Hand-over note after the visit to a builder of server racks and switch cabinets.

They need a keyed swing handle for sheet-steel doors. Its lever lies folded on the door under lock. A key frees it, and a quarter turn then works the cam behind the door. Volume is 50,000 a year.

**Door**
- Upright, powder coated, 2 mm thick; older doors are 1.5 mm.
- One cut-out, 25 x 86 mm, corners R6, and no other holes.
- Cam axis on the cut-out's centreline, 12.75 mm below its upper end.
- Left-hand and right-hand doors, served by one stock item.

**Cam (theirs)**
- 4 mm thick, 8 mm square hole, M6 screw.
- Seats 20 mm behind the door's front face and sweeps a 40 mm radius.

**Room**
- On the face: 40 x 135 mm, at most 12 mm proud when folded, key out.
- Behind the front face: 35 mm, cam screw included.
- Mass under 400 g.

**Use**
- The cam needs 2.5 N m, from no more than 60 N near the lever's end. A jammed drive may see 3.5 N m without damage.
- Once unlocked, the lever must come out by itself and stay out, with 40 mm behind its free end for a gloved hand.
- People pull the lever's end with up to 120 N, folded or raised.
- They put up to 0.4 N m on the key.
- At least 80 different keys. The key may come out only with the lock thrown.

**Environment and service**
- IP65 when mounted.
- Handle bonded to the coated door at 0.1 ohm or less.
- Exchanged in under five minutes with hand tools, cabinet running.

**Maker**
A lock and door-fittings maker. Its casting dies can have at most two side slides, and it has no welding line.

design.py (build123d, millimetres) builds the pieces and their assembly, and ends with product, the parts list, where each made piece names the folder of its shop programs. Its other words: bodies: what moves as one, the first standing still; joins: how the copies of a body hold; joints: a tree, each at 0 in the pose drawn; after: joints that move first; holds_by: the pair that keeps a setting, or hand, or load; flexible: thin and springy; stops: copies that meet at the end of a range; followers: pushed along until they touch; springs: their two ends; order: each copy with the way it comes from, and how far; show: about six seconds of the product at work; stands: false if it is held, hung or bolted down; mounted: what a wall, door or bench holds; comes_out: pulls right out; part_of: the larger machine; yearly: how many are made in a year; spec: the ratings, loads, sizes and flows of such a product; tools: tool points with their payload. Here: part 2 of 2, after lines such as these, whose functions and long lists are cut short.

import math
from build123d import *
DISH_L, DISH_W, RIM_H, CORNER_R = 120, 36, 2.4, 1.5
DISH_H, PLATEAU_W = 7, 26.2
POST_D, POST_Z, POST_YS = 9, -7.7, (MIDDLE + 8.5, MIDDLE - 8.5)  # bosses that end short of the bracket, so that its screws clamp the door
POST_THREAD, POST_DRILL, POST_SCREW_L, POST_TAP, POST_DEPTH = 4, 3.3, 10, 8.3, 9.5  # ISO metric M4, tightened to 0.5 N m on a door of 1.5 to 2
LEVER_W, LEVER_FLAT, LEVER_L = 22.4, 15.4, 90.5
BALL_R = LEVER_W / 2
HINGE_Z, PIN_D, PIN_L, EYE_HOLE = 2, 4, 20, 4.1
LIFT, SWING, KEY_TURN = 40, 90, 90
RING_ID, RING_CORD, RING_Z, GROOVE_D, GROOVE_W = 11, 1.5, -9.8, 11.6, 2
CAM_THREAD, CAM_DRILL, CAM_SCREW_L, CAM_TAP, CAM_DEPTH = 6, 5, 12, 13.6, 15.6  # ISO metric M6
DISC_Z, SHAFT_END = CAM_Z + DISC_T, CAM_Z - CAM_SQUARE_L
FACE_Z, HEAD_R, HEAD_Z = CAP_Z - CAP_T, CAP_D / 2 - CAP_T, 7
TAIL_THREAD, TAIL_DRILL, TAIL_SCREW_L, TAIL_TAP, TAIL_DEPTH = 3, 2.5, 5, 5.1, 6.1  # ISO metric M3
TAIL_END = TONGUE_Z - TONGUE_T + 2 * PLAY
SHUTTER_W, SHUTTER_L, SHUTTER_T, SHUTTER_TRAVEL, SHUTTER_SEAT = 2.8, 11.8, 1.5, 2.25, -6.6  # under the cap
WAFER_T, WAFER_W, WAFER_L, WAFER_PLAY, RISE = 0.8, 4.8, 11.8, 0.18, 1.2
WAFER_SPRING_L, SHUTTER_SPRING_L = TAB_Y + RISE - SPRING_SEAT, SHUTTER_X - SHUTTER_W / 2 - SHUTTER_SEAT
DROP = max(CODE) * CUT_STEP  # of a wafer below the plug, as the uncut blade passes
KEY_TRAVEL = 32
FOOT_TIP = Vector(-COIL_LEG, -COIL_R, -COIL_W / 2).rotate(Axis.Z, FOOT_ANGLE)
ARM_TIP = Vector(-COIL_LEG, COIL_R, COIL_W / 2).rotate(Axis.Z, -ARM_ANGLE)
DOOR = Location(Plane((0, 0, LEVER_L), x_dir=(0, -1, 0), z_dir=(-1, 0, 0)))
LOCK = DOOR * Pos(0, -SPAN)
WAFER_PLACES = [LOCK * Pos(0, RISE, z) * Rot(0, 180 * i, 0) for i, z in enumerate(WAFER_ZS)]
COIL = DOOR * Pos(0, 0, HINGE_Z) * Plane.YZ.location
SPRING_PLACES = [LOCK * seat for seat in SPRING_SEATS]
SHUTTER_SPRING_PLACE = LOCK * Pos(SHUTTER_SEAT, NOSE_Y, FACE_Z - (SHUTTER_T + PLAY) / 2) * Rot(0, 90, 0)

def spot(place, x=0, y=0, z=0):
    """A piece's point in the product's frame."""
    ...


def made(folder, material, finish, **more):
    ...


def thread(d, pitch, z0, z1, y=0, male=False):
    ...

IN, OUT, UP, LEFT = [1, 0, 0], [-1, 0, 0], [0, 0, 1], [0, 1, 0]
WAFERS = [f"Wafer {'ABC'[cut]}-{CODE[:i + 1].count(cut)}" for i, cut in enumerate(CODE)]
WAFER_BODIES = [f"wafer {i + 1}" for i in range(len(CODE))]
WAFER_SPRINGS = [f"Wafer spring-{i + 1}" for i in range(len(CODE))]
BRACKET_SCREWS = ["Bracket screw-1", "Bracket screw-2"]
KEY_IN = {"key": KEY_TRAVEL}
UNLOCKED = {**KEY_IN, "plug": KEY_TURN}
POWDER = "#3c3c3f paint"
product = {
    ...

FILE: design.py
    "pieces": {
        "Dish": made("dish", "zinc", POWDER, threads=[thread(POST_THREAD, 0.7, POST_Z, POST_Z + POST_TAP, y) for y in POST_YS]),
        "Lever": made("lever", "zinc", POWDER),
        "Shaft": made("shaft", "zinc", "nickel", threads=[thread(CAM_THREAD, 1, SHAFT_END, SHAFT_END + CAM_TAP)]),
        "Stop disc": made("stop_disc", "zinc", "satin chrome"),
        "Lift spring": made("lift_spring", "stainless spring steel 301", "stainless steel", flexible=True),
        "Bracket": made("bracket", "structural steel S355", "zinc steel"),  # cold-forming strip S355MC to EN 10149-2, which takes the tight bend
        "Cover": made("cover", "PA6-GF30", "#303030 plastic"),
        "Dish gasket": made("dish_gasket", "foam", "black foam"),
        "Cover gasket": made("cover_gasket", "foam", "black foam"),
        "Plug": made("plug", "zinc", "nickel", threads=[thread(TAIL_THREAD, 0.5, TAIL_END, TAIL_END + TAIL_TAP)], set=True),
        "Cap": made("cap", "stainless steel 304", "stainless steel", set=True),
        "Shutter": made("shutter", "zinc", "satin chrome"),
        "Shutter spring": made("shutter_spring", "stainless steel 304", "stainless steel"),
        **{f"Wafer {kind}": made(f"wafer_{kind.lower()}", "brass C260", "brass") for kind in "ABC"},
        "Wafer spring": made("wafer_spring", "stainless steel 304", "stainless steel"),
        "Tongue": made("tongue", "steel C45", "zinc steel"),
        "Key blade": made("key_blade", "brass C260", "nickel"),
        "Key head": made("key_head", "PA6-GF30", "#2c2c2e plastic"),
        "Hinge pin": {"bought": f"knurled pin {PIN_D} x {PIN_L}, straight knurl 3 long at one end", "material": "stainless steel 304", "finish": "stainless steel", "grams": 2},
        "O-ring": {"bought": f"ORING {RING_ID}x{RING_CORD}", "material": "rubber NBR"},
        "Wave washer": {"bought": "wave spring washer for bearing 626, 18.6 x 15.3 x 0.25, 25 N", "material": "spring steel", "finish": "bright steel", "grams": 0.172, "flexible": True},
        "Circlip": {"bought": "shaft circlip DIN 471 12 x 1, groove 11.5 x 1.1", "material": "spring steel", "finish": "blackened spring steel", "grams": 0.496},
        "Cam screw": {"bought": "slotted hexagon screw with ribbed flange M6 x 12, class 8.8, zinc plated", "material": "steel, class 8.8", "finish": "zinc steel", "grams": 6,
                      "threads": [thread(CAM_THREAD, 1, -1, -CAM_SCREW_L, male=True)]},
        "Bracket screw": {"bought": "ISO7045 M4x10", "finish": "zinc steel"},
        "Lock washer": {"bought": "serrated lock washer DIN 6798 A 4.3, 8 x 0.5", "material": "spring steel", "finish": "zinc steel", "grams": 0.14},
        "Retaining washer": {"bought": "retaining washer for captive screws M4, 6.2 x 0.5, polyamide", "material": "PA6", "finish": "white plastic", "grams": 0.01},
        "Tongue screw": {"bought": "ISO7380 M3x5", "finish": "zinc steel"},
        "Tongue washer": {"bought": "ISO7089 M3", "finish": "zinc steel"},
    },
    "bodies": {
        "dish": ["Dish-1"],
        "shaft": ["Shaft-1", "O-ring-1", "Stop disc-1", "Circlip-1", "Cam screw-1", "Lift spring-1"],
        "lever": ["Lever-1", "Hinge pin-1"],
        "plug": ["Plug-1", "Cap-1", "Shutter spring-1", *WAFER_SPRINGS, "Tongue-1", "Tongue washer-1", "Tongue screw-1"],
        "shutter": ["Shutter-1"],
        **{body: [copy] for body, copy in zip(WAFER_BODIES, WAFERS)},
        "key": ["Key blade-1", "Key head-1"],
    },
    "joins": [["Dish gasket-1", "Dish-1", "glue"], ["Cover gasket-1", "Cover-1", "glue"], ["Hinge pin-1", "Lever-1", "press"],
              ["Cap-1", "Plug-1", "crimp"], ["Key head-1", "Key blade-1", "overmould"],
              ["Circlip-1", "Shaft-1", "snap"],
              ["Tongue screw-1", "Plug-1", "glue"],  # a dry locking patch on its thread
              *[[f"Retaining washer-{i}", f"Bracket screw-{i}", "press"] for i in (1, 2)]],
    "joints": [
        # For a door of the other hand the circlip is taken off and the stop disc set a quarter further round; one hand is given
        {"name": "swing", "type": "hinge", "on": "dish", "moves": "shaft", "at": spot(DOOR, z=RING_Z), "axis": OUT, "range": [0, SWING],
         "after": {**UNLOCKED, "lift": LIFT}, "holds_by": ["Wave washer-1", "Stop disc-1"]},
        {"name": "lift", "type": "hinge", "on": "shaft", "moves": "lever", "at": spot(DOOR, z=HINGE_Z), "axis": LEFT, "range": [0, LIFT], "after": UNLOCKED},
        {"name": "plug", "type": "hinge", "on": "lever", "moves": "plug", "at": spot(LOCK), "axis": IN, "range": [0, KEY_TURN], "after": KEY_IN},
        {"name": "shutter", "type": "slide", "on": "plug", "moves": "shutter", "at": spot(LOCK, z=FACE_Z), "axis": LEFT, "range": [0, SHUTTER_TRAVEL]},
        {"name": "key", "type": "slide", "on": "plug", "moves": "key", "at": spot(LOCK), "axis": IN, "range": [0, KEY_TRAVEL], "comes_out": True,
         "holds_by": [WAFERS[1], "Key blade-1"]},
        *[{"name": body, "type": "slide", "on": "plug", "moves": body, "at": spot(place), "axis": UP, "range": [-RISE - DROP, 0]} for body, place in zip(WAFER_BODIES, WAFER_PLACES)],
    ],
    "stops": [
        *[{"joint": "swing", "at": end, "between": ["Stop disc-1", "Dish-1"]} for end in (0, SWING)],
        {"joint": "lift", "at": 0, "between": ["Lever-1", "Dish-1"]},
        {"joint": "lift", "at": LIFT, "between": ["Lever-1", "Shaft-1"]},
        *[{"joint": "plug", "at": end, "between": ["Tongue-1", "Lever-1"]} for end in (0, KEY_TURN)],
        *[{"joint": "shutter", "at": end, "between": ["Shutter-1", "Plug-1"]} for end in (0, SHUTTER_TRAVEL)],
        {"joint": "key", "at": KEY_TRAVEL, "between": ["Key blade-1", "Plug-1"]},
        *[{"joint": body, "at": end, "between": [copy, stop]} for body, copy in zip(WAFER_BODIES, WAFERS) for end, stop in ((-RISE - DROP, "Lever-1"), (0, "Plug-1"))],
    ],
    "followers": [
        {"joint": "shutter", "between": ["Shutter-1", "Key blade-1"], "toward": -1},
        *[{"joint": body, "between": [copy, "Key blade-1"], "toward": 1} for body, copy in zip(WAFER_BODIES, WAFERS)],
    ],
    "springs": [
        {"copy": "Lift spring-1", "from": ["shaft", spot(COIL, *FOOT_TIP)], "to": ["lever", spot(COIL, *ARM_TIP)]},
        {"copy": "Shutter spring-1", "from": ["plug", spot(SHUTTER_SPRING_PLACE)], "to": ["shutter", spot(SHUTTER_SPRING_PLACE, z=SHUTTER_SPRING_L)]},
        *[{"copy": copy, "from": ["plug", spot(place)], "to": [body, spot(place, z=WAFER_SPRING_L)]} for copy, body, place in zip(WAFER_SPRINGS, WAFER_BODIES, SPRING_PLACES)],
    ],
    "order": [  # journal, collar, O-ring, hinge, plug, wafers and shutter are greased for life with lithium grease NLGI 2 as they go in
        {"put": ["Dish-1"]},
        {"put": ["Dish gasket-1"], "from": IN, "travel": 25},
        {"group": "handle", "steps": [
            {"put": ["Shaft-1"]},
            {"put": ["Lift spring-1"], "from": OUT, "travel": 15},
            {"put": ["Lever-1"], "from": OUT, "travel": 15},
            {"put": ["Hinge pin-1"], "from": LEFT, "travel": 25},
            {"put": ["O-ring-1"], "from": IN, "travel": 20}]},
        {"put": ["@handle"], "from": OUT, "travel": 35},
        {"put": ["Wave washer-1"], "from": IN, "travel": 15},
        {"put": ["Stop disc-1"], "from": IN, "travel": 15},
        {"put": ["Circlip-1"], "from": IN, "travel": 10},
        {"put": ["Cam screw-1"], "from": IN, "travel": 20},
        {"group": "cylinder", "steps": [
            {"put": ["Plug-1"]},
            {"put": WAFER_SPRINGS, "from": UP, "travel": 15},
            {"put": WAFERS, "from": UP, "travel": 15},
            {"put": ["Shutter-1"], "from": OUT, "travel": 5},
            {"put": ["Shutter spring-1"], "from": OUT, "travel": 5},
            {"put": ["Cap-1"], "from": OUT, "travel": 10}]},
        {"put": ["@cylinder"], "from": OUT, "travel": 35},
        {"put": ["Tongue-1"], "from": IN, "travel": 10},
        {"put": ["Tongue washer-1"], "from": IN, "travel": 10},
        {"put": ["Tongue screw-1"], "from": IN, "travel": 10},
        {"group": "cover", "steps": [{"put": ["Cover-1"]}, {"put": ["Cover gasket-1"], "from": OUT, "travel": 10}]},
        {"put": ["@cover"], "from": IN, "travel": 25},
        {"group": "clamp", "steps": [
            {"put": ["Bracket-1"]},
            {"put": ["Lock washer-1", "Lock washer-2"], "from": IN, "travel": 5},
            {"put": BRACKET_SCREWS, "from": IN, "travel": 15},
            {"put": ["Retaining washer-1", "Retaining washer-2"], "from": OUT, "travel": 15}]},
        {"put": ["@clamp"], "from": IN, "travel": 35},
        {"group": "key", "steps": [{"put": ["Key blade-1"]}, {"put": ["Key head-1"], "from": OUT, "travel": 30}]},
        {"put": ["@key"], "from": OUT, "travel": 20},
    ],
    "spec": {
        "size": [None, DISH_W, DISH_L], "grams": 325, "ip": 65,
        "mates": [["Shaft-1", "M6"]],
        "swap": {"pull": OUT, "grip": "Lever-1", "tools": True, "undo": ["Cam screw-1", *BRACKET_SCREWS]},
        "work": [{"drive": "swing", "by": "hand", "out": "swing", "travel": SWING, "newtons": 3000}],
        "loads": [{"joint": "swing", "newton_metres": 4}, {"joint": "plug", "newton_metres": 0.5},
                  {"on": "Lever-1", "newtons": 150, "way": OUT, "at": spot(DOOR, y=BALL_R / 2 - LEVER_L, z=DISH_H)}],
    },
    "show": [
        {"move": {"key": KEY_TRAVEL}, "seconds": 1.2},
        {"move": {"plug": KEY_TURN}, "seconds": 0.6},
        {"move": {"lift": LIFT}, "seconds": 0.8},
        {"move": {"swing": SWING}, "seconds": 1},
        {"move": {"swing": 0}, "seconds": 0.9},
        {"move": {"lift": 0}, "seconds": 0.6},
        {"move": {"plug": 0}, "seconds": 0.5},
        {"move": {"key": 0}, "seconds": 0.8},
    ],
}
